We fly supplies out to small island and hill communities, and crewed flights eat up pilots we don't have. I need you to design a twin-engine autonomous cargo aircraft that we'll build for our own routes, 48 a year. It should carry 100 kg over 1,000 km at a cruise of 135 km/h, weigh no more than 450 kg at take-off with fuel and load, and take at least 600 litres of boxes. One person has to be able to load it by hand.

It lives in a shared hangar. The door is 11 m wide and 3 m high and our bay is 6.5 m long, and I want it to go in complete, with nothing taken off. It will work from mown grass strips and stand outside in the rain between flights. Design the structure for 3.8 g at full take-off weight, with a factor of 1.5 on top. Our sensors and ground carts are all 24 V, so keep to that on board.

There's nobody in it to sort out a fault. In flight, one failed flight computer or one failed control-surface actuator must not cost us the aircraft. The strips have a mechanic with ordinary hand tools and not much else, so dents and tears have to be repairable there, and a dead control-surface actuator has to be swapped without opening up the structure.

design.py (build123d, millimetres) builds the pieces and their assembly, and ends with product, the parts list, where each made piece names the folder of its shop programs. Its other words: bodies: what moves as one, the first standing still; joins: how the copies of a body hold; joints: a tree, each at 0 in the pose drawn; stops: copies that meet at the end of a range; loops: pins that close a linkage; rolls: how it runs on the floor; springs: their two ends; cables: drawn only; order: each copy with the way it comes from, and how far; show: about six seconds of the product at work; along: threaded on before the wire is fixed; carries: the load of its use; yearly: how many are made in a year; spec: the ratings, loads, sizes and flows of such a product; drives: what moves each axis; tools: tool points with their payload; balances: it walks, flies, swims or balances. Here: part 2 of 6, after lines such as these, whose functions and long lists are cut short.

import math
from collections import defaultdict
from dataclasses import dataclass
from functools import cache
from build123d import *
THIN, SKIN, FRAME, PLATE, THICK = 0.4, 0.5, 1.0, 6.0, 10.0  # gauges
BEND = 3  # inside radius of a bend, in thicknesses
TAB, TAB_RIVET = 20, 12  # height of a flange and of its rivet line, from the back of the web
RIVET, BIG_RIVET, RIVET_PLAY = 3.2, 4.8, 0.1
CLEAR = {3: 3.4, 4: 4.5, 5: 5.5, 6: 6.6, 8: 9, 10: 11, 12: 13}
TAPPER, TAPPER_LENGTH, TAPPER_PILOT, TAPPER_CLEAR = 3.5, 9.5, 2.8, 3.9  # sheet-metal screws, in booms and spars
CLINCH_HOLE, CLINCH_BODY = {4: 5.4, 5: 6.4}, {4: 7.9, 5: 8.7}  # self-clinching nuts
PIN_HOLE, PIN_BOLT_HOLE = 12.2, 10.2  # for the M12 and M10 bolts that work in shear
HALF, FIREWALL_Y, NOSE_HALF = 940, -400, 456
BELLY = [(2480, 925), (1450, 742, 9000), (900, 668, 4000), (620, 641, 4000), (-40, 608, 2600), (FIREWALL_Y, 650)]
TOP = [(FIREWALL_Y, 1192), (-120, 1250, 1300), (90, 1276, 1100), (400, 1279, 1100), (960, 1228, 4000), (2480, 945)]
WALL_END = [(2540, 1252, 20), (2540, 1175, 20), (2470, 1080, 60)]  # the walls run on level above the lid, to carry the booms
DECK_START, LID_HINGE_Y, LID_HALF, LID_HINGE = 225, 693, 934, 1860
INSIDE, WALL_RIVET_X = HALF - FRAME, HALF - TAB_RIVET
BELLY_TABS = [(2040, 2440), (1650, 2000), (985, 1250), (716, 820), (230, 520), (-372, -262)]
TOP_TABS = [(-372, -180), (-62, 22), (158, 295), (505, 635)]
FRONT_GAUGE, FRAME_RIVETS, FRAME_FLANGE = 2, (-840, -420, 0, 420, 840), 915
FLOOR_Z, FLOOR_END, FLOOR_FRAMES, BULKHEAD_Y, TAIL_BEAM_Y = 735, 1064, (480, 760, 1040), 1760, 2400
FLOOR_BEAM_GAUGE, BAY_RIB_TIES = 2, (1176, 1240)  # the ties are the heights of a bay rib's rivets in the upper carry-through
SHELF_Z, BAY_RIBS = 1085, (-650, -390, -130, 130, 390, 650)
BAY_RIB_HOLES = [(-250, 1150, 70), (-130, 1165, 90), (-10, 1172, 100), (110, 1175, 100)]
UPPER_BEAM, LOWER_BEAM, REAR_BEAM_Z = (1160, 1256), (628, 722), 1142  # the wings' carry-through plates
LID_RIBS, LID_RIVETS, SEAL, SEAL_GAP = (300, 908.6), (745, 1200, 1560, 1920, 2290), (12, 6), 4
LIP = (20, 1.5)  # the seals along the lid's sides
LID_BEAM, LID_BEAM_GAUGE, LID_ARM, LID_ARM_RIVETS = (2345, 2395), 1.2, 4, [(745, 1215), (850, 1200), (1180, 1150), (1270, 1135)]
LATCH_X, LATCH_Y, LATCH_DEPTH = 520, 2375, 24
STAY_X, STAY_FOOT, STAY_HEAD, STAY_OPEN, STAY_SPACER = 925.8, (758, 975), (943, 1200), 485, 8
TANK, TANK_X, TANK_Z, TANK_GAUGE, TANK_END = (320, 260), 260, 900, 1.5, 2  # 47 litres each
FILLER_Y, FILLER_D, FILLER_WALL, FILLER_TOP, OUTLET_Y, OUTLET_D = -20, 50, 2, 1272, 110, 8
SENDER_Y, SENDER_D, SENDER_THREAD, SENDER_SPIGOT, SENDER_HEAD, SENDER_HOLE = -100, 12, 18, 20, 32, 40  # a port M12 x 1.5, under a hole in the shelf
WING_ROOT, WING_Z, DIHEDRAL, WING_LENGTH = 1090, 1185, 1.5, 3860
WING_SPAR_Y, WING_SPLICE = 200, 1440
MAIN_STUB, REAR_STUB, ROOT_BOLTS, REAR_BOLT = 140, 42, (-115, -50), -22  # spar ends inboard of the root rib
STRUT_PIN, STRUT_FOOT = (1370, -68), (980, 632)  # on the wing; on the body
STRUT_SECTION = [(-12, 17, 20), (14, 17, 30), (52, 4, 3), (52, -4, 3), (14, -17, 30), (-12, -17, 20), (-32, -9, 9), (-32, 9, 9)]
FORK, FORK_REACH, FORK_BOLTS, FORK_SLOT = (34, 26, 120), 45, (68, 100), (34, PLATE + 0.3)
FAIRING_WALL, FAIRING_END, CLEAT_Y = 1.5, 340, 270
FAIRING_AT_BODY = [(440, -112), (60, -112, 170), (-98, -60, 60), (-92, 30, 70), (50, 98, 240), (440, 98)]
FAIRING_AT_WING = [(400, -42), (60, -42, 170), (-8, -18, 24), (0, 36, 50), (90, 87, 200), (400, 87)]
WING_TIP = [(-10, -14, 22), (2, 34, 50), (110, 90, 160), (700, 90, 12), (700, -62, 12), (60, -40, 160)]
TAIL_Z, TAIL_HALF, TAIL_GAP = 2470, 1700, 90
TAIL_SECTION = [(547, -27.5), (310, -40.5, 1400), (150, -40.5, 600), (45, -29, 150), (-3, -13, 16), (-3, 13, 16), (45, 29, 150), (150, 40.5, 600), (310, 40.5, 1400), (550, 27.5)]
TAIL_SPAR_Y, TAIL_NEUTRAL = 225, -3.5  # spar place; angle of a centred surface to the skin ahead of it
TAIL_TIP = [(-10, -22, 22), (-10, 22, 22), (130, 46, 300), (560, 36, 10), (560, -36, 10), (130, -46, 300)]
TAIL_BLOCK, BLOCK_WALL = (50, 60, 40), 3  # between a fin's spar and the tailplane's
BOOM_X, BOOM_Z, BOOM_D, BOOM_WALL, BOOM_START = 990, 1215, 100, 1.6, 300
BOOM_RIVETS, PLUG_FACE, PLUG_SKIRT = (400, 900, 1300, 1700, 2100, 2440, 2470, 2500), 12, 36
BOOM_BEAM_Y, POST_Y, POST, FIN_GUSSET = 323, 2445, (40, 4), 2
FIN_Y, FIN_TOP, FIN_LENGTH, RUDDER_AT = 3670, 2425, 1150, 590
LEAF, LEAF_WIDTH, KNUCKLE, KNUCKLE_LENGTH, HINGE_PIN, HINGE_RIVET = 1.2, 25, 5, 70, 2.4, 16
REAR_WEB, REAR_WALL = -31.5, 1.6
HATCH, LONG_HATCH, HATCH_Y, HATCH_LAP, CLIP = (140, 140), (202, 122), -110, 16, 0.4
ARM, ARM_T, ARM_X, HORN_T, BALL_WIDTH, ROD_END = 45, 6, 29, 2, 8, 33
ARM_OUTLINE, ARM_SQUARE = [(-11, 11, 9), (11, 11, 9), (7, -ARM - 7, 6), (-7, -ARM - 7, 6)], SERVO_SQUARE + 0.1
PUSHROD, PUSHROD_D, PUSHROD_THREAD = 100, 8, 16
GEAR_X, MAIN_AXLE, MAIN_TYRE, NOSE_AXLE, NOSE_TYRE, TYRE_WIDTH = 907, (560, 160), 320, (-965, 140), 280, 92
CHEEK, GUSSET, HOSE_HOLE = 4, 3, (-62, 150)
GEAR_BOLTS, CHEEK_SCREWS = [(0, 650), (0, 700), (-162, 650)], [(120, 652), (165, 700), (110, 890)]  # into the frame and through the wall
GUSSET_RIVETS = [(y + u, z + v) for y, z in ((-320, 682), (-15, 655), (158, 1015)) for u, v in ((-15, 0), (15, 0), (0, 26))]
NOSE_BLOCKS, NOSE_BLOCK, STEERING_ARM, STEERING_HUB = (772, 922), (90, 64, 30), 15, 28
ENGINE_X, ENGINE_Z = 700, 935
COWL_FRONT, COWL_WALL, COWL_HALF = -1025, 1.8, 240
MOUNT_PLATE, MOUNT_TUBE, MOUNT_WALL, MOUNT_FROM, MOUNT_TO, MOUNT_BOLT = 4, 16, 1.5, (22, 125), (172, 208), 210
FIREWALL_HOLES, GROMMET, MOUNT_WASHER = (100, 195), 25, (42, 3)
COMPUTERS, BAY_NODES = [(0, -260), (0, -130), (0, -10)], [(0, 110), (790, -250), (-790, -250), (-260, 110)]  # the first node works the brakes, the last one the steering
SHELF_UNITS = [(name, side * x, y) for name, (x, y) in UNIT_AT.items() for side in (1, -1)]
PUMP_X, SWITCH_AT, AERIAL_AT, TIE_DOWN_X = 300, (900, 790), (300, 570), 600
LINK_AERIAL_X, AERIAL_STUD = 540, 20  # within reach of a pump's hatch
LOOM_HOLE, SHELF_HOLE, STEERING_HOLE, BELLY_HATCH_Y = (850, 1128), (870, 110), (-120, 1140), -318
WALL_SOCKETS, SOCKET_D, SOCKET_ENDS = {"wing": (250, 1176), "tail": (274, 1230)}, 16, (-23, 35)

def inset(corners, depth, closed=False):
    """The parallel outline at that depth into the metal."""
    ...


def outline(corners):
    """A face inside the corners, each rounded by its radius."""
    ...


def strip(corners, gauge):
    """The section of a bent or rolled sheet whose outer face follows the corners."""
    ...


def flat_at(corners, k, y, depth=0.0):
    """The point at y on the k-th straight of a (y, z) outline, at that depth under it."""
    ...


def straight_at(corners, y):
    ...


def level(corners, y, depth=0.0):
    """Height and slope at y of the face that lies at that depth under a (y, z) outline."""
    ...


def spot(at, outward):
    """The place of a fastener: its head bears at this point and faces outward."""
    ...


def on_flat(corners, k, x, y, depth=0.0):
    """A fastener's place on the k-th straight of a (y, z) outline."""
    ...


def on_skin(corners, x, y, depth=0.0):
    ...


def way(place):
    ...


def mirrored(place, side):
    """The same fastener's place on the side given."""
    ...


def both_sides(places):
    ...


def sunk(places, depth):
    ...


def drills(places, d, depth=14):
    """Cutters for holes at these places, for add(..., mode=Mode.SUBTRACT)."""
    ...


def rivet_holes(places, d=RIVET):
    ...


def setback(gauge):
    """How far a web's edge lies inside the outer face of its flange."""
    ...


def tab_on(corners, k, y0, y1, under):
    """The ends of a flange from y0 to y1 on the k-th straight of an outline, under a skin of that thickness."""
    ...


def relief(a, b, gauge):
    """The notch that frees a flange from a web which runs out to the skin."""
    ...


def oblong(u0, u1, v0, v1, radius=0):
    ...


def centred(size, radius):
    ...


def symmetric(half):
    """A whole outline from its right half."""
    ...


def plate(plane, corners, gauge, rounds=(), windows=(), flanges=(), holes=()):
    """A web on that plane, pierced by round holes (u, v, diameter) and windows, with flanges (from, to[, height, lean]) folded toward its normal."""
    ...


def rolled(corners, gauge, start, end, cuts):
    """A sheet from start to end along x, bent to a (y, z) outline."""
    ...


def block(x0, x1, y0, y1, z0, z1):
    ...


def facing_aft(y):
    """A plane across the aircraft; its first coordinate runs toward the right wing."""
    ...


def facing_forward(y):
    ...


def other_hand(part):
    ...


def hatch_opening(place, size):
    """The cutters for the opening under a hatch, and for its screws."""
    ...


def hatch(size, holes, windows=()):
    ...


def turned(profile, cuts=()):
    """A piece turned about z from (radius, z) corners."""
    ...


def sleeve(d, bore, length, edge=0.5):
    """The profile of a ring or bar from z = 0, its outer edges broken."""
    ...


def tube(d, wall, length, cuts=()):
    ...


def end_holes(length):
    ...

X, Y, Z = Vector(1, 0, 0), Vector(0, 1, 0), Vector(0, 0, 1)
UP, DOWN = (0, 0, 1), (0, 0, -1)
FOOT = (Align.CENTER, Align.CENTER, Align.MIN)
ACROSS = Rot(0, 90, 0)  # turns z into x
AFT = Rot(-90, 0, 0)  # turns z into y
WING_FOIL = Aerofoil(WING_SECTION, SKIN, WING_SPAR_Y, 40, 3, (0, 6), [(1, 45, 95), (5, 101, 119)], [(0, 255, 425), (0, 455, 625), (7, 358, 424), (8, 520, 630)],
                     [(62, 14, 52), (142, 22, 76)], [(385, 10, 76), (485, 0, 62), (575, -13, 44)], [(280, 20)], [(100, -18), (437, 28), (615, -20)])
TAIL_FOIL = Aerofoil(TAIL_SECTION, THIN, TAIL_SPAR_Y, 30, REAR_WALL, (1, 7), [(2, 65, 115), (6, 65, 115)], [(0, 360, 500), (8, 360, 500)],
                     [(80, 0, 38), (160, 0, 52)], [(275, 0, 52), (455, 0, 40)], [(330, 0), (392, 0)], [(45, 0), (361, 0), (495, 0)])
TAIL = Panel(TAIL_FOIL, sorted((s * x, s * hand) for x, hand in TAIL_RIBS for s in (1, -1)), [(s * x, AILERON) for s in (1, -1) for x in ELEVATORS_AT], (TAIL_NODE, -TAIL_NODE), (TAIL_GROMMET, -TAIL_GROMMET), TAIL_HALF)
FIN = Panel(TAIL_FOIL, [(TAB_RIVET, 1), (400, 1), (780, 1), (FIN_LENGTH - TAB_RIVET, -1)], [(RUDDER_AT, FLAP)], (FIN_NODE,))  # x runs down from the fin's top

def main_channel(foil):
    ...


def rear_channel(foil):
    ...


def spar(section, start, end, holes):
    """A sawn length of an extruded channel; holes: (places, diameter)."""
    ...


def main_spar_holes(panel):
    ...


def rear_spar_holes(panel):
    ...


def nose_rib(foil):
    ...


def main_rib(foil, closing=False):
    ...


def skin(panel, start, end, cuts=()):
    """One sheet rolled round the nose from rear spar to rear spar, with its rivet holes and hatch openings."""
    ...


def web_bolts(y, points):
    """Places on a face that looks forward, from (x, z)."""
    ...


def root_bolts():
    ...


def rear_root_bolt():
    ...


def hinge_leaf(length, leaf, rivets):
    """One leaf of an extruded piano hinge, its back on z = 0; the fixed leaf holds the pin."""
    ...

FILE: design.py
def make_servo_arm():
    with BuildPart() as arm:
        with BuildSketch(Plane.YZ):
            add(outline(ARM_OUTLINE))
            Rectangle(ARM_SQUARE, ARM_SQUARE, mode=Mode.SUBTRACT)
            with Locations((0, -ARM)):
                Circle(2.5, mode=Mode.SUBTRACT)  # tapped M5
        extrude(amount=ARM_T, dir=(1, 0, 0))
    return arm.part


def make_rod_end():
    """Male M5; the bore lies along x and the stud along y."""
    with BuildPart() as body:
        with Locations(ACROSS):
            Cylinder(8, 6)
        with Locations(Pos(0, 6, 0) * AFT):
            Cylinder(2.5, ROD_END - 6, align=FOOT)
        Sphere(5.58, mode=Mode.SUBTRACT)
    return body.part


def make_rod_end_ball():
    with BuildPart() as ball:
        Sphere(5.55)
        Box(BALL_WIDTH, 12, 12, mode=Mode.INTERSECT)
        with Locations(ACROSS):
            Cylinder(2.5, BALL_WIDTH, mode=Mode.SUBTRACT)
    return ball.part


def make_pushrod():
    return turned(sleeve(PUSHROD_D, 0, PUSHROD), drills(end_holes(PUSHROD), 5, PUSHROD_THREAD))


# ================================================================ Struts, root fairings and tips
def wing_frame(side):
    return Pos(side * WING_ROOT, 0, WING_Z) * Rot(0, -side * DIHEDRAL, 0)


LUG_Y = WING_SPAR_Y - PLATE / 2
STRUT_LINE = (wing_frame(1) * Pos(STRUT_PIN[0], LUG_Y, STRUT_PIN[1])).position - Vector(STRUT_FOOT[0], LUG_Y, STRUT_FOOT[1])
STRUT_TUBE = STRUT_LINE.length - 2 * FORK_REACH


def strut_section():
    with BuildSketch() as section:
        add(outline(STRUT_SECTION))
        RectangleRounded(FORK[0] + 0.2, FORK[1] + 0.2, 0.5, mode=Mode.SUBTRACT)
        add(outline([(20, 11.5, 1), (46, 2.5, 1), (46, -2.5, 1), (20, -11.5, 1)]), mode=Mode.SUBTRACT)
        add(outline(oblong(-29, -20, -7, 7, 3)), mode=Mode.SUBTRACT)
    return section.sketch


def strut_bolts():
    return [spot((x, 0, STRUT_SECTION[0][1]), UP) for at in FORK_BOLTS for x in (at, STRUT_LINE.length - at)]


def make_strut():
    """Streamline extrusion along x from the lower pin."""
    with BuildPart() as strut:
        with BuildSketch(Plane.YZ.offset(FORK_REACH)):
            add(strut_section())
        extrude(amount=STRUT_TUBE, dir=(1, 0, 0))
        add(drills(strut_bolts(), CLEAR[8], 40), mode=Mode.SUBTRACT)
    return strut.part


def fork_outline():
    return [(-FORK[1] / 2 - 3, -FORK[1] / 2, 10), (-FORK[1] / 2 - 3, FORK[1] / 2, 10), (FORK[2], FORK[1] / 2, 2), (FORK[2], -FORK[1] / 2, 2)]


def make_strut_fork():
    end, width = FORK_SLOT
    slot = plate(Plane.XY.offset(-FORK[1]), oblong(-30, end, -width / 2, width / 2, 3), 2 * FORK[1])
    bolts = drills([spot((x, 0, FORK[1] / 2), UP) for x in FORK_BOLTS], CLEAR[8], 30)
    return plate(facing_forward(FORK[0] / 2), fork_outline(), FORK[0], [(0, 0, PIN_HOLE)], holes=[slot] + bolts)


def fairing_section(x):
    share = (x - HALF) / (WING_ROOT - HALF)
    return [tuple(a + (b - a) * share for a, b in zip(p, q)) for p, q in zip(FAIRING_AT_BODY, FAIRING_AT_WING)]


def fairing_form(depth, start=HALF - 6, end=WING_ROOT + 6):
    """The solid inside the root fairing, at that depth under its outer face; z counts from the wing's root."""
    return Solid.make_loft([Plane.YZ.offset(x) * outline(inset(fairing_section(x), depth)).wire() for x in (start, end)], ruled=True)


def fairing_slope(k):
    return (FAIRING_AT_WING[k][1] - FAIRING_AT_BODY[k][1]) / (WING_ROOT - HALF)


def fairing_screw(k):
    """k: 0 below, -1 above."""
    up = 1 if k else -1
    return spot((HALF + 18, CLEAT_Y, WING_Z + fairing_section(HALF + 18)[k][1]), (-up * fairing_slope(k), 0, up))


@cache
def make_root_fairing_left():
    with BuildPart() as fairing:
        with Locations((0, 0, WING_Z)):
            add(fairing_form(0))
            add(fairing_form(FAIRING_WALL), mode=Mode.SUBTRACT)
        add(block(HALF + 0.5, WING_ROOT - 3, -200, FAIRING_END, 1000, 1400), mode=Mode.INTERSECT)
        add(drills([fairing_screw(0), fairing_screw(-1)], CLEAR[4], 5), mode=Mode.SUBTRACT)
    return fairing.part


def make_root_fairing_right():
    return other_hand(make_root_fairing_left())


def cleat_corner(k):
    return WING_Z + FAIRING_AT_BODY[k][1] + (-FAIRING_WALL if k else FAIRING_WALL)


def cleat_rivets(k):
    return [spot((HALF + FRAME, CLEAT_Y + y, cleat_corner(k) + (-24 if k else 40)), X) for y in (-10, 10)]


def cleat(k):
    z = cleat_corner(k)
    tip = (HALF + 28, z + 28 * fairing_slope(k))
    corners = [(HALF, z - 32), (HALF, z, 4), tip] if k else [tip, (HALF, z, 4), (HALF, z + 48)]
    with BuildPart() as piece:
        with BuildSketch(facing_forward(CLEAT_Y)):
            add(strip(corners, FRAME))
        extrude(amount=18, both=True)
        add(drills(cleat_rivets(k), RIVET + RIVET_PLAY, 3) + drills([fairing_screw(k)], CLINCH_HOLE[4], 6), mode=Mode.SUBTRACT)
    return piece.part


def make_upper_cleat():
    return cleat(-1)


def make_lower_cleat():
    return cleat(0)


def lamp_place(foil):
    """On the tip plate, over the last hole of the nose rib."""
    return Pos(FRAME, *foil.nose_holes[1][:2]) * ACROSS


def lamp_screws():
    return [spot((s * 21, 0, 2), UP) for s in (1, -1)]


PROBE_PLACE = Pos(FRAME, *WING_FOIL.nose_holes[0][:2]) * ACROSS


def tip_rivets(foil):
    return [spot((FRAME, y, z), X) for y, z in foil.tooling]


def tip_plate(foil, corners, fittings):
    holes = rivet_holes(tip_rivets(foil)) + drills(fittings, 20) + drills([place * p for place in fittings for p in lamp_screws()], CLINCH_HOLE[4])
    return plate(Plane.YZ, corners, FRAME, holes=holes)


def make_wing_tip_plate():
    return tip_plate(WING_FOIL, WING_TIP, [lamp_place(WING_FOIL), PROBE_PLACE])


def make_tail_tip_plate():
    return tip_plate(TAIL_FOIL, TAIL_TIP, [lamp_place(TAIL_FOIL)])


def make_lamp():
    with BuildPart() as lamp:
        with BuildSketch():
            RectangleRounded(54, 100, 22)
        extrude(amount=2)
        with BuildSketch(Plane.XY.offset(2)):
            SlotOverall(90, 30, rotation=90)
        extrude(amount=28, taper=8)
        fillet(lamp.edges().group_by(Axis.Z)[-1], 9)
        add(drills(lamp_screws(), CLEAR[4], 3), mode=Mode.SUBTRACT)
    return lamp.part


def make_air_data_probe():
    with BuildPart() as probe:
        with BuildSketch():
            RectangleRounded(54, 44, 10)
        extrude(amount=2)
        Box(28, 44, 22, align=FOOT)
        with Locations(Pos(0, -22, 13) * Rot(90, 0, 0)):
            add(turned([(1.5, 220), (3, 220), (5, 208), (5, 0), (1.5, 0)]))
        add(drills(lamp_screws(), CLEAR[4], 3), mode=Mode.SUBTRACT)
    return probe.part


# ================================================================ Booms, fins and tailplane
PLUG_Y = FIN_Y + TAIL_SPAR_Y - PLUG_FACE - PLUG_SKIRT  # where the plug begins
BOOM_LENGTH = PLUG_Y + PLUG_SKIRT - BOOM_START
BOOM_BORE = BOOM_D - 2 * BOOM_WALL
FIN_STUB, FIN_FOOT = FIN_TOP - TAIL_Z - TAIL_BLOCK[2] / 2, FIN_TOP - BOOM_Z + BOOM_D / 2 - 5  # the main spar's ends
ROOT_WALL, CAP_WALL, CAP_END, BAND_START = 3, 2, 190, 160


def round_the_boom(y, angles, radius=BOOM_D / 2):
    """Places about a boom's axis; the angles count from the top toward +x."""
    return [Pos(0, y, 0) * Rot(0, angle, 0) * Pos(0, 0, radius) for angle in angles]


def plug_rivets():
    return round_the_boom(PLUG_Y + 14, range(75, 300, 30))


def fin_root_screws(radius=BOOM_D / 2 + ROOT_WALL):
    return round_the_boom(FIN_Y - 78, [0], radius) + round_the_boom(FIN_Y - 20, (50, -50), radius)


def boom_holes(side=1):
    rivets = [p for y in BOOM_RIVETS for p in round_the_boom(y, [-90 * side])] + plug_rivets()
    return [(rivets, BIG_RIVET + RIVET_PLAY), (fin_root_screws(BOOM_D / 2), TAPPER_PILOT)]


@cache
def make_boom_left():
    with BuildPart() as boom:
        with Locations(Pos(0, BOOM_START, 0) * AFT):
            add(tube(BOOM_D, BOOM_WALL, BOOM_LENGTH))
        add([bit for places, d in boom_holes() for bit in drills(places, d, 5)], mode=Mode.SUBTRACT)
    return boom.part


def make_boom_right():
    return other_hand(make_boom_left())


PLUG_PLACE = Pos(0, PLUG_Y, 0) * AFT
PLUG_LENGTH, PLUG_D = PLUG_SKIRT + PLUG_FACE, BOOM_BORE - 0.9  # play for the raw tube
PLUG = [(11, PLUG_LENGTH), (BOOM_D / 2 - 1, PLUG_LENGTH), (BOOM_D / 2, PLUG_LENGTH - 1), (BOOM_D / 2, PLUG_SKIRT), (PLUG_D / 2, PLUG_SKIRT), (PLUG_D / 2, 1), (PLUG_D / 2 - 1, 0),
        (BOOM_BORE / 2 - 4, 0), (BOOM_BORE / 2 - 4, PLUG_SKIRT - 2), (11, PLUG_SKIRT - 2)]


def plug_bolts():
    return [spot((s * 20, t * 28, PLUG_LENGTH), UP) for s in (1, -1) for t in (1, -1)]


def plug_holes():
    return [PLUG_PLACE.inverse() * p for p in plug_rivets()]


def make_boom_plug():
    return turned(PLUG, drills(plug_bolts(), 8, 16) + drills(plug_holes(), BIG_RIVET + RIVET_PLAY, 9))


def block_bolts(y):
    """On a fin's spar."""
    return web_bolts(y, [(FIN_TOP - TAIL_Z, z) for z in (-11, 11)])


def block_rivets(y):
    """On the tailplane's spar."""
    return [spot((side * BOOM_X + x, y + REAR_WALL, z), Y) for side in (1, -1) for x in (-13, 13) for z in (-10, 10)]


def band_screws(y, depth=0.0):
    return [on_flat(TAIL_SECTION, 7 if y < 300 else 8, x, y, depth) for x in (-30, 30)]


BAND_SCREWS = (CAP_END - 14, TAIL_SPAR_Y + 16, TAIL_FOIL.rear_y + 13)


def at_the_fins(places):
    return [Pos(side * BOOM_X, 0, 0) * p for side in (1, -1) for p in places]


def tail_main_holes():
    return main_spar_holes(TAIL) + [(block_rivets(TAIL_SPAR_Y), BIG_RIVET + RIVET_PLAY), (at_the_fins(band_screws(BAND_SCREWS[1])), TAPPER_PILOT)]


def tail_rear_holes():
    return rear_spar_holes(TAIL) + [(block_rivets(TAIL_FOIL.rear_y), BIG_RIVET + RIVET_PLAY), (at_the_fins(band_screws(BAND_SCREWS[2])), TAPPER_PILOT)]


GUSSET_TOP, GUSSET_ENDS = FIN_LENGTH - 40, (TAIL_SPAR_Y + 1, TAIL_FOIL.rear_y + 24)


def foot_rivets(flats, y, xs, depth):
    return [on_flat(TAIL_SECTION, k, x, y, depth) for k in flats for x in xs]


def main_foot_rivets(depth=0.0):
    return foot_rivets(TAIL_FOIL.spar_flats, TAIL_SPAR_Y + 18, (GUSSET_TOP + 11, FIN_LENGTH + 12, FIN_FOOT - 28, FIN_FOOT - 11), depth)


def rear_foot_rivets(depth=0.0):
    return foot_rivets(TAIL_FOIL.rear_flats, TAIL_FOIL.rear_y + 13, (GUSSET_TOP + 11, FIN_LENGTH - 11), depth)


def under_the_foot():
    """Cutters that leave, below the fin's last rib, a triangle from the boom's end to the rear spar."""
    ahead = [(FIN_LENGTH, -50), (FIN_LENGTH, TAIL_SPAR_Y + 1), (FIN_FOOT + 5, TAIL_SPAR_Y + 1), (FIN_FOOT + 5, -50)]
    behind = [(FIN_FOOT, TAIL_SPAR_Y + 32), (FIN_LENGTH, TAIL_FOIL.rear_y), (FIN_LENGTH, 600), (FIN_FOOT + 5, 600), (FIN_FOOT + 5, TAIL_SPAR_Y + 32)]
    return [plate(Plane.XY.offset(-60), corners, 120).solid() for corners in (ahead, behind)] + rivet_holes(main_foot_rivets() + rear_foot_rivets(), BIG_RIVET)


def fin_gusset(k, ends):
    """On the skin, round its k-th corner; it leads the fin's pitching moment into the boom."""
    outer = inset(TAIL_SECTION, -FIN_GUSSET)
    corners = [flat_at(outer, k - 1, ends[0]), outer[k], flat_at(outer, k, ends[1])]
    return rolled(corners, FIN_GUSSET, GUSSET_TOP, FIN_FOOT, under_the_foot()[1:] + drills(TAIL_FOIL.tab_rivets(TAIL_FOIL.main_tabs, FIN.ribs[-1][0]), 9))


def make_fin_gusset_left():
    return fin_gusset(8, GUSSET_ENDS)


def make_fin_gusset_right():
    return fin_gusset(1, GUSSET_ENDS[::-1])


def make_fin_pad():
    """In the main spar's channel, under the bolts to the boom's plug."""
    return plate(Plane.XY, centred((72, 86), 8), PLATE, [(0, 0, 2 * PLUG[0][0])] + [(p.position.X, p.position.Y, CLEAR[8]) for p in plug_bolts()])


def fin_main_holes():
    foot = web_bolts(TAIL_SPAR_Y, [(FIN_TOP - BOOM_Z + p.position.Y, p.position.X) for p in plug_bolts()])
    cable = web_bolts(TAIL_SPAR_Y, [(FIN_TOP - BOOM_Z, 0)])
    return main_spar_holes(FIN) + [(foot + block_bolts(TAIL_SPAR_Y), CLEAR[8]), (cable, 2 * PLUG[0][0]), (main_foot_rivets(), BIG_RIVET + RIVET_PLAY)]


def fin_rear_holes():
    return rear_spar_holes(FIN) + [(block_bolts(TAIL_FOIL.rear_y), CLEAR[8]), (rear_foot_rivets(), BIG_RIVET + RIVET_PLAY)]


def make_tailplane_main_spar():
    return spar(main_channel(TAIL_FOIL), -TAIL_HALF, TAIL_HALF, tail_main_holes())


def make_tailplane_rear_spar():
    return spar(rear_channel(TAIL_FOIL), -TAIL_HALF, TAIL_HALF, tail_rear_holes())


def make_fin_main_spar():
    return spar(main_channel(TAIL_FOIL), FIN_STUB, FIN_FOOT, fin_main_holes())


def make_fin_rear_spar():
    return spar(rear_channel(TAIL_FOIL), FIN_STUB, FIN_LENGTH, fin_rear_holes())


def make_tail_nose_rib_left():
    return nose_rib(TAIL_FOIL)


def make_tail_nose_rib_right():
    return other_hand(nose_rib(TAIL_FOIL))


def make_tail_main_rib_left():
    return main_rib(TAIL_FOIL)


def make_tail_main_rib_right():
    return other_hand(main_rib(TAIL_FOIL))


def make_fin_skin():
    return skin(FIN, 0, FIN_FOOT, under_the_foot())


def make_tailplane_centre_skin():
    return skin(TAIL, TAIL_GAP / 2 - BOOM_X, BOOM_X - TAIL_GAP / 2)


@cache
def make_tailplane_outer_skin_left():
    return skin(TAIL, BOOM_X + TAIL_GAP / 2, TAIL_HALF)


def make_tailplane_outer_skin_right():
    return other_hand(make_tailplane_outer_skin_left())


def tail_block_holes():
    """Its rear face lies on y = 0."""
    return [([Pos(-BOOM_X, 0, 0) * p for p in block_rivets(-REAR_WALL)[:4]], BIG_RIVET + RIVET_PLAY), (web_bolts(-TAIL_BLOCK[1], [(p.position.Z, 0) for p in block_bolts(0)]), CLEAR[8])]


def make_tail_joint_block():
    w, l, h = TAIL_BLOCK
    corners = oblong(-w / 2, w / 2, -l, 0, 4)
    return plate(Plane.XY.offset(-h / 2), corners, h, windows=[inset(corners, BLOCK_WALL, True)], holes=[bit for places, d in tail_block_holes() for bit in drills(places, d, 5)])


def make_tail_joint_band():
    corners = [flat_at(TAIL_SECTION, 7, BAND_START + 8), *TAIL_SECTION[8:]]
    return rolled(corners, THIN, 0.5 - TAIL_GAP / 2, TAIL_GAP / 2 - 0.5, drills(band_screws(BAND_SCREWS[0]), CLEAR[4]) + drills([p for y in BAND_SCREWS[1:] for p in band_screws(y)], TAPPER_CLEAR))


CAP_SECTIONS = [(-68, 6, -16, 4), (-56, 22, 10, 16), (-20, 36, 32, 24), (50, 43, 40, 20), (130, 44.5, 40, 6)]  # y, half width, top, corner
CAP_BOTTOM = FIN_TOP - TAIL_Z + 1


def make_fin_cap():
    """Closes the gap in the tailplane's nose; the band lies on its rear end."""
    with BuildPart() as cap:
        for wall, mode in ((0, Mode.ADD), (CAP_WALL, Mode.SUBTRACT)):
            for y, half, top, corner in CAP_SECTIONS:
                with BuildSketch(facing_forward(y + wall * (y < 0))):
                    add(outline(symmetric([(half - wall, top - wall, corner - wall), (half - wall, CAP_BOTTOM - wall)])))
            loft(mode=mode)
            extrude(facing_forward(y) * outline(symmetric([(half - wall, top - wall, corner - wall), (half - wall, CAP_BOTTOM - wall)])), CAP_END - y, dir=Y, mode=mode)
        add(drills(band_screws(BAND_SCREWS[0]), CLEAR[4]), mode=Mode.SUBTRACT)
    return cap.part


def fin_plan(grow, nose=0):
    """The fin's nose seen from above, grown by that much and drawn out forward, from the leading edge."""
    half = [(z, y - nose, r - 4) if y < 0 and nose else (z, y, r) for y, z, r in inset(TAIL_SECTION, -grow)[5:8]] + [(TAIL_SECTION[7][1] + grow, TAIL_SPAR_Y - 12)]
    return outline(symmetric(half[::-1]))


def make_fin_root_fairing():
    """On the boom's axis, from the fin's leading edge."""
    r, play = BOOM_D / 2, 1.6
    with BuildPart() as fairing:
        for z, nose in ((r - 25, 70), (r + 85, 0)):
            with BuildSketch(Plane.XY.offset(z)):
                add(fin_plan(play + CAP_WALL, nose))
        loft()
        with Locations(Pos(0, -88, 0) * AFT):
            Cylinder(r + ROOT_WALL, TAIL_SPAR_Y + 70, align=FOOT)
        with BuildSketch(Plane.YZ):
            add(outline([(-88, 26), (-88, r + 85), (20, r + 85), (TAIL_SPAR_Y - 18, r + 14), (TAIL_SPAR_Y - 18, 26)]))
        extrude(amount=r + 10, both=True, mode=Mode.INTERSECT)
        extrude(fin_plan(play), 3 * r, dir=UP, mode=Mode.SUBTRACT)
        with Locations(AFT):
            Cylinder(r, 4 * TAIL_SPAR_Y, mode=Mode.SUBTRACT)
        add(drills([Pos(0, -FIN_Y, 0) * p for p in fin_root_screws()], TAPPER_CLEAR, 5), mode=Mode.SUBTRACT)
    return fairing.part


# ================================================================ Body: frames and carry-through plates
MAIN_Y, DECK_Y = WING_SPAR_Y, WING_FOIL.rear_y
FLOOR_TOP, SHELF_TOP = FLOOR_Z + FRAME, SHELF_Z + FRAME


@dataclass(frozen=True, eq=False)
class Frame:
    """A web across the body with a flange on each edge, folded aft."""
    y: float
    top: tuple  # height, slope
    wall_rivets: tuple  # heights
    gauge: float = FRAME
    top_flange: float = TAB
    bottom: tuple = None  # if it doesn't stand on the belly

    def side_rivets(self):
        return [spot((HALF, self.y + TAB_RIVET, z), X) for z in self.wall_rivets]

    def belly_rivets(self):
        return [] if self.bottom else [on_skin(BELLY, x, self.y + TAB_RIVET) for x in FRAME_RIVETS]

    def make(self, rounds=(), windows=(), holes=()):
        (low, rise), (high, climb), back, end = self.bottom or level(BELLY, self.y, SKIN), self.top, setback(self.gauge), FRAME_FLANGE
        sides = [((-INSIDE, low + 12), (-INSIDE, high - 12)), ((INSIDE, high - 12), (INSIDE, low + 12))]
        flanges = sides + [((-end, high), (end, high), self.top_flange, -climb), ((end, low), (-end, low), TAB, rise)]
        holes = [*holes, *drills(both_sides(self.side_rivets()) + self.belly_rivets(), RIVET + RIVET_PLAY, 4)]
        return plate(facing_aft(self.y), oblong(back - INSIDE, INSIDE - back, low + back + rise * self.gauge, high - back, 3), self.gauge, rounds, windows, flanges, holes)


FRONT = Frame(FIREWALL_Y, level(TOP, FIREWALL_Y, SKIN), range(700, 1151, 50), FRONT_GAUGE)
MAIN = Frame(MAIN_Y, level(TOP, MAIN_Y, SKIN), (680, 820, 970, 1120, 1245), top_flange=42)
DECK_BEAM = Frame(DECK_Y, level(TOP, DECK_Y, SKIN), (1165, 1238), top_flange=LID_HINGE_Y - 3 - DECK_Y, bottom=(REAR_BEAM_Z, 0))
BOOM_BEAM = Frame(BOOM_BEAM_Y, level(TOP, BOOM_BEAM_Y, SKIN), DECK_BEAM.wall_rivets, bottom=DECK_BEAM.bottom)
FLOOR_BEAMS = [Frame(y, (FLOOR_Z, 0), heights, FLOOR_BEAM_GAUGE) for y, heights in zip(FLOOR_FRAMES, ((656, 685, 713), (676, 713), (711,)))]
LID_RIB_START, LID_RIB_END = LID_HINGE_Y + 24, LID_BEAM[0] - setback(FRAME)
LID_TOE, LID_HEEL = flat_at(TOP, 4, LID_RIB_END, 36), flat_at(TOP, 3, LID_RIB_START, 60)  # the lower edge of the lid's ribs
TIE_DOWNS = [(side * TIE_DOWN_X, y) for side in (1, -1) for y in (MAIN_Y + 40, FLOOR_FRAMES[1] + TAB_RIVET)]
REAR = Frame(BULKHEAD_Y, level([LID_TOE, LID_HEEL], BULKHEAD_Y, -setback(FRAME)), (830, 980))  # the shut lid lies on it
TAIL_BEAM = Frame(TAIL_BEAM_Y, level(TOP, TAIL_BEAM_Y, SKIN + SEAL_GAP), (934,))
FRAMES = [FRONT, MAIN, BOOM_BEAM, DECK_BEAM, *FLOOR_BEAMS, REAR, TAIL_BEAM]
LIGHT_FRAMES = [frame for frame in FRAMES if frame.gauge == FRAME]


def on_both_sides(y, points, outward=-Y):
    return [spot((side * x, y, z), outward) for side in (1, -1) for x, z in points]


def tank_bolts(y, outward):
    return on_both_sides(y, [(TANK_X + s * (TANK[0] / 2 + 2), TANK_Z + t * (TANK[1] / 2 + 2)) for s in (1, -1) for t in (1, -1)], outward)


def beam_rivets(span):
    return on_both_sides(MAIN_Y + FRAME, [(x, sum(span) / 2) for x in ((520, 780, 850, 915) if span == UPPER_BEAM else (130, 520))], Y)


def bay_rib_ties(lines=BAY_RIBS):
    """Through the main frame and the upper carry-through, which the ribs keep from buckling."""
    return [spot((x, MAIN_Y + FRAME, z), Y) for x in lines for z in BAY_RIB_TIES]


def rear_beam_rivets():
    return on_both_sides(DECK_Y + FRAME, [(x, REAR_BEAM_Z + 30) for x in (150, 520, 860, 915)], Y)


def ring_rivets():
    return on_both_sides(BOOM_BEAM_Y + FRAME, [(x, BOOM_Z + z) for x in (835, 870, 905) for z in (-25, 25)], Y)


def gear_bolts():
    return on_both_sides(MAIN_Y + FRAME, [(GEAR_X + x, z) for x, z in GEAR_BOLTS], Y)


def shelf_rivets(y, outward, xs):
    return on_both_sides(y, [(x, SHELF_Z + TAB_RIVET) for x in xs], outward)


SHELF_FRONT, SHELF_REAR = shelf_rivets(FIREWALL_Y, -Y, [260]), shelf_rivets(MAIN_Y + FRAME, Y, [260, 720])
FIREWALL_RIVETS = shelf_rivets(FIREWALL_Y - THIN, -Y, [ENGINE_X - 70, ENGINE_X + 70])
FLOOR_FRONT = on_both_sides(MAIN_Y + 2 * FRAME, [(x, FLOOR_Z + TAB_RIVET) for x in (260, 780)], Y)
SHELF_SIDE = [spot((HALF, y, SHELF_Z + TAB_RIVET), X) for y in (-300, -120, 150)]
FLOOR_SIDE = [spot((HALF, y, FLOOR_Z + TAB_RIVET), X) for y in (300, 640, 980)]


def floor_rivets(frame):
    return [spot((x, frame.y + TAB_RIVET, FLOOR_TOP), UP) for x in FRAME_RIVETS]


def former_rivets(x):
    heights = range(700, 1051, 70) if abs(x) == GEAR_WALL_LINE else (700, 850, 1000)
    return [spot((x, FIREWALL_Y + FRONT_GAUGE, z), Y) for z in (*heights, 1160)]


GEAR_WALL_X, GEAR_WALL, FORMER_X = NOSE_BLOCK[0] / 2, 2, NOSE_HALF - 1
GEAR_WALL_LINE, FORMER_LINE = GEAR_WALL_X + 17, FORMER_X - TAB_RIVET


def mount_bolts():
    """In an engine's frame."""
    return web_bolts(FIREWALL_Y - COWL_FRONT - THIN - MOUNT_PLATE, [(s * MOUNT_BOLT, t * MOUNT_BOLT) for s in (1, -1) for t in (1, -1)])


def engine_frame(side):
    return Pos(side * ENGINE_X, COWL_FRONT, ENGINE_Z)


def top_row(y):
    return [on_skin(TOP, x, y) for x in FRAME_RIVETS]


FRONT_SCREWS, MAIN_SCREWS = top_row(FIREWALL_Y + TAB_RIVET + 1), top_row(MAIN_Y + TAB_RIVET)  # of the bay's cover
DECK_FRONT, DECK_MIDDLE = top_row(DECK_START + 8), top_row(BOOM_BEAM_Y + TAB_RIVET)


def lid_hinge_rivets(leaf):
    return [spot((s * x, leaf * HINGE_RIVET, -LEAF), DOWN) for s in (1, -1) for x in (150, 520, 880)]


def skin_frame(corners, x, y):
    """On the outer face of a skin: z outward, and y aft on the top but forward on the belly."""
    place = on_skin(corners, x, y)
    return Plane(place.position, x_dir=X, z_dir=way(place)).location


LID_FRAME = skin_frame(TOP, 0, LID_HINGE_Y) * Rot(0, 180, 0)


def make_front_frame():
    rounds = [(side * ENGINE_X, ENGINE_Z + z, GROMMET) for side in (1, -1) for z in FIREWALL_HOLES] + [(-STEERING_HOLE[0], STEERING_HOLE[1], GROMMET)]
    holes = drills(tank_bolts(FIREWALL_Y, -Y), CLEAR[6]) + drills([engine_frame(side) * p for side in (1, -1) for p in mount_bolts()], CLEAR[8])
    holes += rivet_holes(SHELF_FRONT + FIREWALL_RIVETS + both_sides(former_rivets(FORMER_LINE))) + rivet_holes(both_sides(former_rivets(GEAR_WALL_LINE)), BIG_RIVET)
    return FRONT.make(rounds, [oblong(side * TANK_X - 120, side * TANK_X + 120, TANK_Z - 90, TANK_Z + 90, 30) for side in (1, -1)], holes + drills(FRONT_SCREWS, CLINCH_HOLE[4], 4))


def make_main_frame():
    rounds = [(side * LOOM_HOLE[0], LOOM_HOLE[1], GROMMET) for side in (1, -1)]
    holes = drills(tank_bolts(MAIN_Y + FRAME, Y), CLEAR[6]) + drills(gear_bolts(), PIN_BOLT_HOLE)
    holes += rivet_holes(SHELF_REAR + FLOOR_FRONT + DECK_FRONT) + rivet_holes(beam_rivets(UPPER_BEAM) + bay_rib_ties() + beam_rivets(LOWER_BEAM), BIG_RIVET)
    return MAIN.make(rounds, holes=holes + drills(MAIN_SCREWS, CLINCH_HOLE[4], 4))


def make_boom_beam():
    return BOOM_BEAM.make(holes=rivet_holes(DECK_MIDDLE) + rivet_holes(ring_rivets(), BIG_RIVET))


BOOM_RING = BOOM_D / 2 + 8


def make_boom_ring():
    """With the rear carry-through it takes a fin's side load."""
    half = [(-170, 40, 10), (-65, BOOM_RING, 20), (BOOM_RING, BOOM_RING, BOOM_RING - 1)]
    rivets = [(p.position.X - BOOM_X, p.position.Z - BOOM_Z, BIG_RIVET + RIVET_PLAY) for p in ring_rivets() if p.position.X > 0]
    return plate(facing_forward(PLATE / 2), half + [(x, -z, r) for x, z, r in reversed(half)], PLATE, [(0, 0, BOOM_D + 0.4)] + rivets)


def make_deck_beam():
    return DECK_BEAM.make(holes=rivet_holes([LID_FRAME * p for p in lid_hinge_rivets(-1)]) + rivet_holes(rear_beam_rivets(), BIG_RIVET))


def floor_beam(frame):
    depth = FLOOR_Z - level(BELLY, frame.y)[0]
    return frame.make([(x, FLOOR_Z - depth / 2, round(depth) - 28) for x in range(-770, 771, 140)], holes=rivet_holes(floor_rivets(frame) + tie_down_places(frame.y + TAB_RIVET)))


def make_front_floor_beam():
    return floor_beam(FLOOR_BEAMS[0])


def make_middle_floor_beam():
    return floor_beam(FLOOR_BEAMS[1])


def make_rear_floor_beam():
    return floor_beam(FLOOR_BEAMS[2])


def make_bulkhead():
    return REAR.make([(x, 904, 130) for x in range(-770, 771, 220)])


def latch_place(side):
    return skin_frame(TOP, side * LATCH_X, LATCH_Y)


def make_tail_beam():
    z = (latch_place(1) * Pos(0, TAIL_BEAM_Y - LATCH_Y + 5, -LATCH_DEPTH)).position.Z
    return TAIL_BEAM.make(windows=[oblong(side * LATCH_X - 45, side * LATCH_X + 45, z - 8, z + 0.7, 2) for side in (1, -1)])


def wing_bolts(places, side=1):
    return [wing_frame(side) * mirrored(p, side) for p in places]


def lightened(span):
    return [(side * x, sum(span) / 2, 46) for side in (1, -1) for x in (40, 220, 320, 420, 610, 690)]


def make_upper_carry_through():
    end = WING_ROOT + ROOT_BOLTS[1] + 22
    holes = drills(both_sides(sunk(wing_bolts(root_bolts()), -THICK)), PIN_HOLE) + drills(beam_rivets(UPPER_BEAM) + bay_rib_ties(), BIG_RIVET + RIVET_PLAY)
    return plate(facing_forward(MAIN_Y), oblong(-end, end, *UPPER_BEAM, 12), THICK, lightened(UPPER_BEAM), holes=holes)


def make_lower_carry_through():
    (x, z), (low, high) = STRUT_FOOT, LOWER_BEAM
    corners = symmetric([(HALF + 2, high, 5), (x + 19, z + 12, 18), (x + 19, z - 19, 18), (HALF + 8, z - 19, 10), (HALF + 2, low, 2)])
    return plate(facing_forward(MAIN_Y), corners, PLATE, lightened(LOWER_BEAM) + [(side * x, z, PIN_HOLE) for side in (1, -1)], holes=drills(gear_bolts(), PIN_BOLT_HOLE) + rivet_holes(beam_rivets(LOWER_BEAM), BIG_RIVET))


def make_rear_carry_through():
    """Its ends ring the booms and take the rear spars."""
    ring, end = BOOM_D / 2 + 16, WING_ROOT - 4
    corners = symmetric([(840, 1200, 20), (900, 1250, 10), (HALF + 4, 1250, 2), (HALF + 4, BOOM_Z + ring, 20), (BOOM_X + ring, BOOM_Z + ring, 62), (BOOM_X + ring, 1195, 10), (end, 1180, 10), (end, REAR_BEAM_Z, 10)])
    holes = drills(both_sides(sunk(wing_bolts(rear_root_bolt()), -PLATE)), CLEAR[8]) + rivet_holes(rear_beam_rivets(), BIG_RIVET)
    return plate(facing_forward(DECK_Y), corners, PLATE, [(side * BOOM_X, BOOM_Z, BOOM_D + 0.4) for side in (1, -1)], holes=holes)


def tie_down_rivets():
    return [spot((s * 22, 0, 2), UP) for s in (1, -1)]


def tie_down_places(y):
    return [Pos(x, y, FLOOR_TOP) * p for x, at in TIE_DOWNS if at == y for p in tie_down_rivets()]

def make_cargo_floor():
    back, front = setback(FRAME), MAIN_Y + FRAME
    flanges = [((-INSIDE, front + 30), (-INSIDE, FLOOR_END - 12)), ((INSIDE, FLOOR_END - 12), (INSIDE, front + 30)), ((880, front), (-880, front))]
    rivets = FLOOR_FRONT + both_sides(FLOOR_SIDE) + [p for frame in FLOOR_BEAMS for p in floor_rivets(frame)] + [Pos(x, y, FLOOR_TOP) * p for x, y in TIE_DOWNS for p in tie_down_rivets()]
    access = [(side * x, MAIN_Y + 52, 70) for side in (1, -1) for x in (745, 885)]  # for a spanner on the legs' bolts
    return plate(Plane.XY.offset(FLOOR_Z), oblong(back - INSIDE, INSIDE - back, front + back, FLOOR_END, 3), FRAME, access, flanges=flanges, holes=drills(rivets, RIVET + RIVET_PLAY, 4))


def make_tie_down():
    with BuildPart() as anchor:
        with BuildSketch():
            SlotOverall(62, 26)
        extrude(amount=2)
        with Locations(Pos(0, 0, 3) * Rot(90, 0, 0)):
            Torus(12, 2.5)
        split(bisect_by=Plane.XY)
        add(rivet_holes(tie_down_rivets()), mode=Mode.SUBTRACT)
    return anchor.part


def bay_rib_rivets(x):
    return [spot((x, y, SHELF_TOP + FRAME), UP) for y in (-320, -70, 160)]


def bay_rib_screws(x):
    return [on_skin(TOP, x, y) for y in (-270, -20)]


def make_bay_rib():
    deep, low = SKIN + setback(FRAME), SHELF_TOP + setback(FRAME)
    start, beam = FIREWALL_Y + 28, MAIN_Y - THICK
    end = beam - setback(FRAME)
    corners = [(start, low, 3), (start, level(TOP, start, deep)[0], 3), *inset(TOP, deep)[1:3], (end, level(TOP, end, deep)[0], 3), (end, low, 3)]
    flanges = [tab_on(TOP, 0, -360, -180, SKIN), tab_on(TOP, 1, -60, 20, SKIN), ((end - 12, SHELF_TOP), (start + 12, SHELF_TOP))]
    flanges.append(((beam, BAY_RIB_TIES[1] + 12), (beam, BAY_RIB_TIES[0] - 12)))
    holes = rivet_holes(bay_rib_rivets(TAB_RIVET)) + rivet_holes(sunk(bay_rib_ties([TAB_RIVET]), THICK), BIG_RIVET)
    return plate(Plane.YZ, corners, FRAME, BAY_RIB_HOLES, flanges=flanges, holes=holes + drills(bay_rib_screws(TAB_RIVET), CLINCH_HOLE[4], 4))


def make_bay_shelf():
    back, front, end = setback(FRAME), FIREWALL_Y + FRONT_GAUGE, FRAME_FLANGE
    flanges = [((-INSIDE, front + 28), (-INSIDE, MAIN_Y - 15)), ((INSIDE, MAIN_Y - 15), (INSIDE, front + 28)), ((end, front), (-end, front)), ((-end, MAIN_Y), (end, MAIN_Y))]
    rounds = [(side * x, y, d) for side in (1, -1) for x, y, d in ((TANK_X, FILLER_Y, FILLER_D + 6), (TANK_X, SENDER_Y, SENDER_HOLE), (*SHELF_HOLE, GROMMET))] + [(0, BELLY_HATCH_Y, GROMMET)]
    holes = drills(SHELF_FRONT + FIREWALL_RIVETS + SHELF_REAR + both_sides(SHELF_SIDE) + [p for x in BAY_RIBS for p in bay_rib_rivets(x)], RIVET + RIVET_PLAY, 4)
    holes += drills([p for x, y in COMPUTERS + BAY_NODES for p in box_feet(Pos(x, y, SHELF_TOP), FRAME)], CLEAR[4]) + drills([Pos(x, y, SHELF_TOP) * p for name, x, y in SHELF_UNITS for p in unit_feet(name)], CLINCH_HOLE[5])
    return plate(Plane.XY.offset(SHELF_Z), oblong(back - INSIDE, INSIDE - back, front + back, MAIN_Y - back, 3), FRAME, rounds, flanges=flanges, holes=holes)


# ================================================================ Body: walls, skins, nose and lid
def along_tabs(corners, tabs):
    """One rivet near each end of the walls' long flanges, and one in the middle of the short ones."""
    return [on_skin(corners, WALL_RIVET_X, y) for y0, y1 in tabs for y in ((y0 + 22, y1 - 22) if y1 - y0 > 120 else [(y0 + y1) / 2])]


BELLY_EDGE = along_tabs(BELLY, BELLY_TABS)
COVER_EDGE = [p for p in along_tabs(TOP, TOP_TABS) if p.position.Y < DECK_START]
DECK_EDGE = [p for p in along_tabs(TOP, TOP_TABS) if p.position.Y > DECK_START]


def wall_rivets():
    return SHELF_SIDE + FLOOR_SIDE + [p for frame in FRAMES for p in frame.side_rivets()]


def boom_rivets():
    return [spot((INSIDE, y, BOOM_Z), -X) for y in BOOM_RIVETS]


def on_the_wall(points):
    return [spot((HALF, y, z), X) for y, z in points]


POST_RIVETS = [spot((INSIDE, POST_Y, z), -X) for z in (950, 1060, 1172)]


def make_wall_post():
    """Stiffens the wall's end under the boom."""
    return plate(Plane.YZ, oblong(POST_Y - POST[0] / 2, POST_Y + POST[0] / 2, 932, 1188, 4), POST[1], [(POST_Y, p.position.Z, BIG_RIVET + RIVET_PLAY) for p in POST_RIVETS])


def make_gear_gusset():
    """Inside the wall; it spreads the moment of a main leg."""
    corners = [(-360, 655, 10), (-360, 712, 10), (140, 1066, 10), (MAIN_Y - 10, 1066, 10), (MAIN_Y - 10, 630, 10), (-20, 625, 100)]
    holes = [(y, z, PIN_BOLT_HOLE) for y, z in CHEEK_SCREWS] + [(y, z, BIG_RIVET + RIVET_PLAY) for y, z in GUSSET_RIVETS]
    return plate(Plane.YZ, corners, GUSSET, holes + [(-30, 785, 150), (-190, 725, 90)])


def switch_screws():
    return [spot((HALF, SWITCH_AT[0] + y, SWITCH_AT[1]), X) for y in (-26, 26)]


@cache
def make_side_wall_right():
    edge = LID_HINGE_Y - 3
    corners = inset(BELLY, SKIN) + inset(TOP, SKIN)[:4] + [(edge, level(TOP, edge, SKIN)[0])] + WALL_END
    tabs = [tab_on(skin, straight_at(skin, y0), y0, y1, SKIN) for skin, spans in ((BELLY, BELLY_TABS), (TOP, TOP_TABS)) for y0, y1 in spans]
    plates = ((MAIN_Y, THICK, *UPPER_BEAM), (MAIN_Y, PLATE, 600, LOWER_BEAM[1]), (BOOM_BEAM_Y, PLATE, BOOM_Z - BOOM_RING, 1300), (DECK_Y, PLATE, REAR_BEAM_Z, 1300))
    slots = [oblong(y - gauge - 0.3, y + 0.3, low - 0.5, high + 0.5) for y, gauge, low, high in plates]
    sizes = ((wall_rivets() + BELLY_EDGE + DECK_EDGE + cleat_rivets(0) + cleat_rivets(-1), RIVET + RIVET_PLAY), (boom_rivets() + POST_RIVETS + on_the_wall(GUSSET_RIVETS), BIG_RIVET + RIVET_PLAY),
             (COVER_EDGE, CLINCH_HOLE[4]), (on_the_wall(CHEEK_SCREWS), PIN_BOLT_HOLE), (switch_screws(), CLEAR[4]))
    holes = [bit for places, d in sizes for bit in drills([mirrored(p, -1) for p in places], d, 4)]
    rounds = [(y, z, SOCKET_D + 0.2) for y, z in WALL_SOCKETS.values()] + [(*SWITCH_AT, 25), (*STAY_FOOT, CLEAR[6])]
    return plate(Plane.YZ.offset(-HALF), corners, FRAME, rounds, slots + [relief(a, b, FRAME) for a, b in tabs], tabs, holes)


def make_side_wall_left():
    return other_hand(make_side_wall_right())


def belly_rivets(frames=FRAMES):
    return [p for frame in frames for p in frame.belly_rivets()]


def belly_hatch_place(x):
    return skin_frame(BELLY, x, BELLY_HATCH_Y) * Rot(0, 180, 0)


BELLY_UNITS = [("Altimeter", 0), ("Fuel pump", PUMP_X), ("Fuel pump", -PUMP_X)]
LINK_AERIALS = [skin_frame(BELLY, side * LINK_AERIAL_X, BELLY_HATCH_Y) for side in (1, -1)]


def make_belly_hatch():
    """Carries a pump or the altimeter, which looks through its middle."""
    return hatch(LONG_HATCH, drills([Location()], 30) + drills(unit_feet("Altimeter"), CLEAR[5]))


def make_belly_skin():
    notch = [(HALF + 1, 12), (GEAR_X - 36, 12), (GEAR_X - 36, 62), (GEAR_X - 151, 178), (GEAR_X - 191, 178), (GEAR_X - 191, MAIN_Y - PLATE + 1), (HALF + 1, MAIN_Y - PLATE + 1)]  # for a main leg
    notches = [plate(Plane.XY.offset(590), [(side * x, y) for x, y in notch], 50).solid() for side in (1, -1)]
    openings = [cut for _, x in BELLY_UNITS for cut in hatch_opening(belly_hatch_place(x), LONG_HATCH)]
    return rolled(BELLY, SKIN, -HALF, HALF, notches + openings + drills(LINK_AERIALS, SOCKET_D + 0.2) + rivet_holes(belly_rivets() + both_sides(BELLY_EDGE)))


def top_between(y0, y1):
    k0, k1 = straight_at(TOP, y0), straight_at(TOP, y1)
    return [flat_at(TOP, k0, y0), *TOP[k0 + 1:k1 + 1], flat_at(TOP, k1, y1)]


def bay_cover_screws():
    return FRONT_SCREWS + MAIN_SCREWS + both_sides(COVER_EDGE) + [p for x in BAY_RIBS for p in bay_rib_screws(x)]


FILLER_PLACES, FILLER_HOLE = both_sides([on_skin(TOP, TANK_X, FILLER_Y)]), FILLER_D + 5


def make_bay_cover():
    return rolled(top_between(FIREWALL_Y, DECK_START - 1), SKIN, -HALF, HALF, drills(FILLER_PLACES, FILLER_HOLE) + drills(bay_cover_screws(), CLEAR[4]))


def aerial_places():
    return [skin_frame(TOP, side * AERIAL_AT[0], AERIAL_AT[1]) for side in (1, -1)]


def aerial_screws(z=-SKIN):
    return [spot((s * 22, 0, z), DOWN) for s in (1, -1)]


def make_deck_skin():
    holes = rivet_holes(DECK_FRONT + DECK_MIDDLE + both_sides(DECK_EDGE) + [LID_FRAME * p for p in lid_hinge_rivets(-1)])
    holes += drills(aerial_places(), 10) + drills([place * p for place in aerial_places() for p in aerial_screws()], CLEAR[4])
    return rolled(top_between(DECK_START, LID_HINGE_Y - 3), SKIN, -HALF, HALF, holes)


def lid_rivets(x):
    return [on_skin(TOP, x, y) for y in LID_RIVETS]


def latch_rivets():
    return [spot((s * 22, 0, 0), UP) for s in (1, -1)]


LID_BEAM_TOP = top_row(LATCH_Y - 5)
LID_ARM_HOLES = [(*STAY_HEAD, CLEAR[6])] + [(y, z, BIG_RIVET + RIVET_PLAY) for y, z in LID_ARM_RIVETS]


def lid_beam_holes():
    latches = [latch_place(side) for side in (1, -1)]
    return rivet_holes(LID_BEAM_TOP + [place * p for place in latches for p in latch_rivets()]) + drills(latches, 21)


def rib_end_rivet(x):
    """From inside the lid's beam."""
    return skin_frame(TOP, x, LID_BEAM[0]) * spot((0, LID_BEAM_GAUGE, -21), Y)


def make_lid_skin():
    rivets = both_sides([p for x in LID_RIBS for p in lid_rivets(x - TAB_RIVET)]) + [LID_FRAME * p for p in lid_hinge_rivets(1)]
    return rolled(top_between(LID_HINGE_Y + 3, TOP[-1][0]), SKIN, -LID_HALF, LID_HALF, rivet_holes(rivets) + lid_beam_holes())


def make_lid_beam():
    """A channel across the ribs' ends, which carries the latches."""
    (front, back), radius = LID_BEAM, (BEND + 1) * LID_BEAM_GAUGE
    corners = [flat_at(TOP, 4, front, 38), (*flat_at(TOP, 4, front, SKIN), radius), (*flat_at(TOP, 4, back, SKIN), radius), flat_at(TOP, 4, back, 18)]
    return rolled(corners, LID_BEAM_GAUGE, -LID_RIBS[1], LID_RIBS[1], lid_beam_holes() + rivet_holes(both_sides([rib_end_rivet(x - TAB_RIVET) for x in LID_RIBS])))


def make_lid_arm():
    """On an outer rib, where the gas strut pushes."""
    lower = lambda y: (*flat_at([LID_TOE, LID_HEEL], 0, y, 3), 6)
    return plate(Plane.YZ, [(*flat_at(TOP, 3, LID_RIB_START + 5, 9), 6), inset(TOP, 9)[4], (*flat_at(TOP, 4, 1300, 9), 6), lower(1290), lower(LID_RIB_START)], LID_ARM, LID_ARM_HOLES)


@cache
def make_lid_rib_right():
    deep, start, end = SKIN + setback(FRAME), LID_RIB_START, LID_RIB_END
    corners = [(*flat_at(TOP, 3, start, deep), 3), inset(TOP, deep)[4], (*flat_at(TOP, 4, end, deep), 2), (*LID_TOE, 2), (*LID_HEEL, 10)]
    flanges = [tab_on(TOP, 3, start + 8, 770, SKIN), tab_on(TOP, 4, 1160, end - 10, SKIN), tab_on([LID_TOE, LID_HEEL], 0, start + 12, end - 20, -setback(FRAME))]
    flanges.append(tuple(flat_at(TOP, 4, LID_BEAM[0], depth) for depth in (10, 32)))
    return plate(Plane.YZ, corners, FRAME, LID_ARM_HOLES, flanges=flanges, holes=rivet_holes(lid_rivets(TAB_RIVET) + [rib_end_rivet(TAB_RIVET)]))


def make_lid_rib_left():
    return other_hand(make_lid_rib_right())


def make_lid_hinge_leaf(leaf):
    return hinge_leaf(LID_HINGE, leaf, lid_hinge_rivets(leaf))


def make_lid_seal():
    with BuildPart() as seal:
        Box(2 * FRAME_FLANGE, *SEAL, align=FOOT)
    return seal.part


def make_lid_side_seal():
    with BuildPart() as seal:
        with BuildSketch(Plane.YZ):
            add(strip(inset(top_between(LID_RIB_START + 6, LID_BEAM[1]), SKIN), LIP[1]))
        extrude(amount=LIP[0] / 2, both=True)
    return seal.part


def make_latch_housing():
    """Its flange lies in the lid's beam."""
    with BuildPart() as housing:
        with BuildSketch(Plane.XY.offset(-SKIN - LID_BEAM_GAUGE)):
            SlotOverall(60, 28)
        extrude(amount=-2)
        with Locations((0, 0, 1 - LATCH_DEPTH)):
            Cylinder(10, LATCH_DEPTH, align=FOOT)
        Cylinder(6.05, 3 * LATCH_DEPTH, mode=Mode.SUBTRACT)
        add(rivet_holes(latch_rivets()), mode=Mode.SUBTRACT)
    return housing.part


def make_latch_cam():
    with BuildPart() as cam:
        add(turned([(0, 4), (9, 4, 1.5), (9, 1.1), (6, 1.1), (6, -LATCH_DEPTH), (0, -LATCH_DEPTH)]))
        with BuildSketch(Plane.XY.offset(-LATCH_DEPTH)):
            add(outline(oblong(-9, 9, -9, 42, 6)))
        extrude(amount=-3)
        with BuildSketch(Plane.XZ.offset(-12)):  # ramps, which draw the lid down on its seal
            Polygon((3, -LATCH_DEPTH), (12, -LATCH_DEPTH - 3), (12, -LATCH_DEPTH), align=None)
            mirror(about=Plane.YZ)
        extrude(amount=-32, mode=Mode.SUBTRACT)
        with Locations((0, 0, 4)):
            Box(2, 20, 3, mode=Mode.SUBTRACT)
    return cam.part


STAY_SHUT, STAY_TUBE = math.dist(STAY_FOOT, STAY_HEAD), 262


def stay_eye(neck):
    return plate(Plane.YZ.offset(-5), oblong(-9, 9, *sorted((-9 * neck, 20 * neck)), 6), 10, [(0, 0, 10.1)])
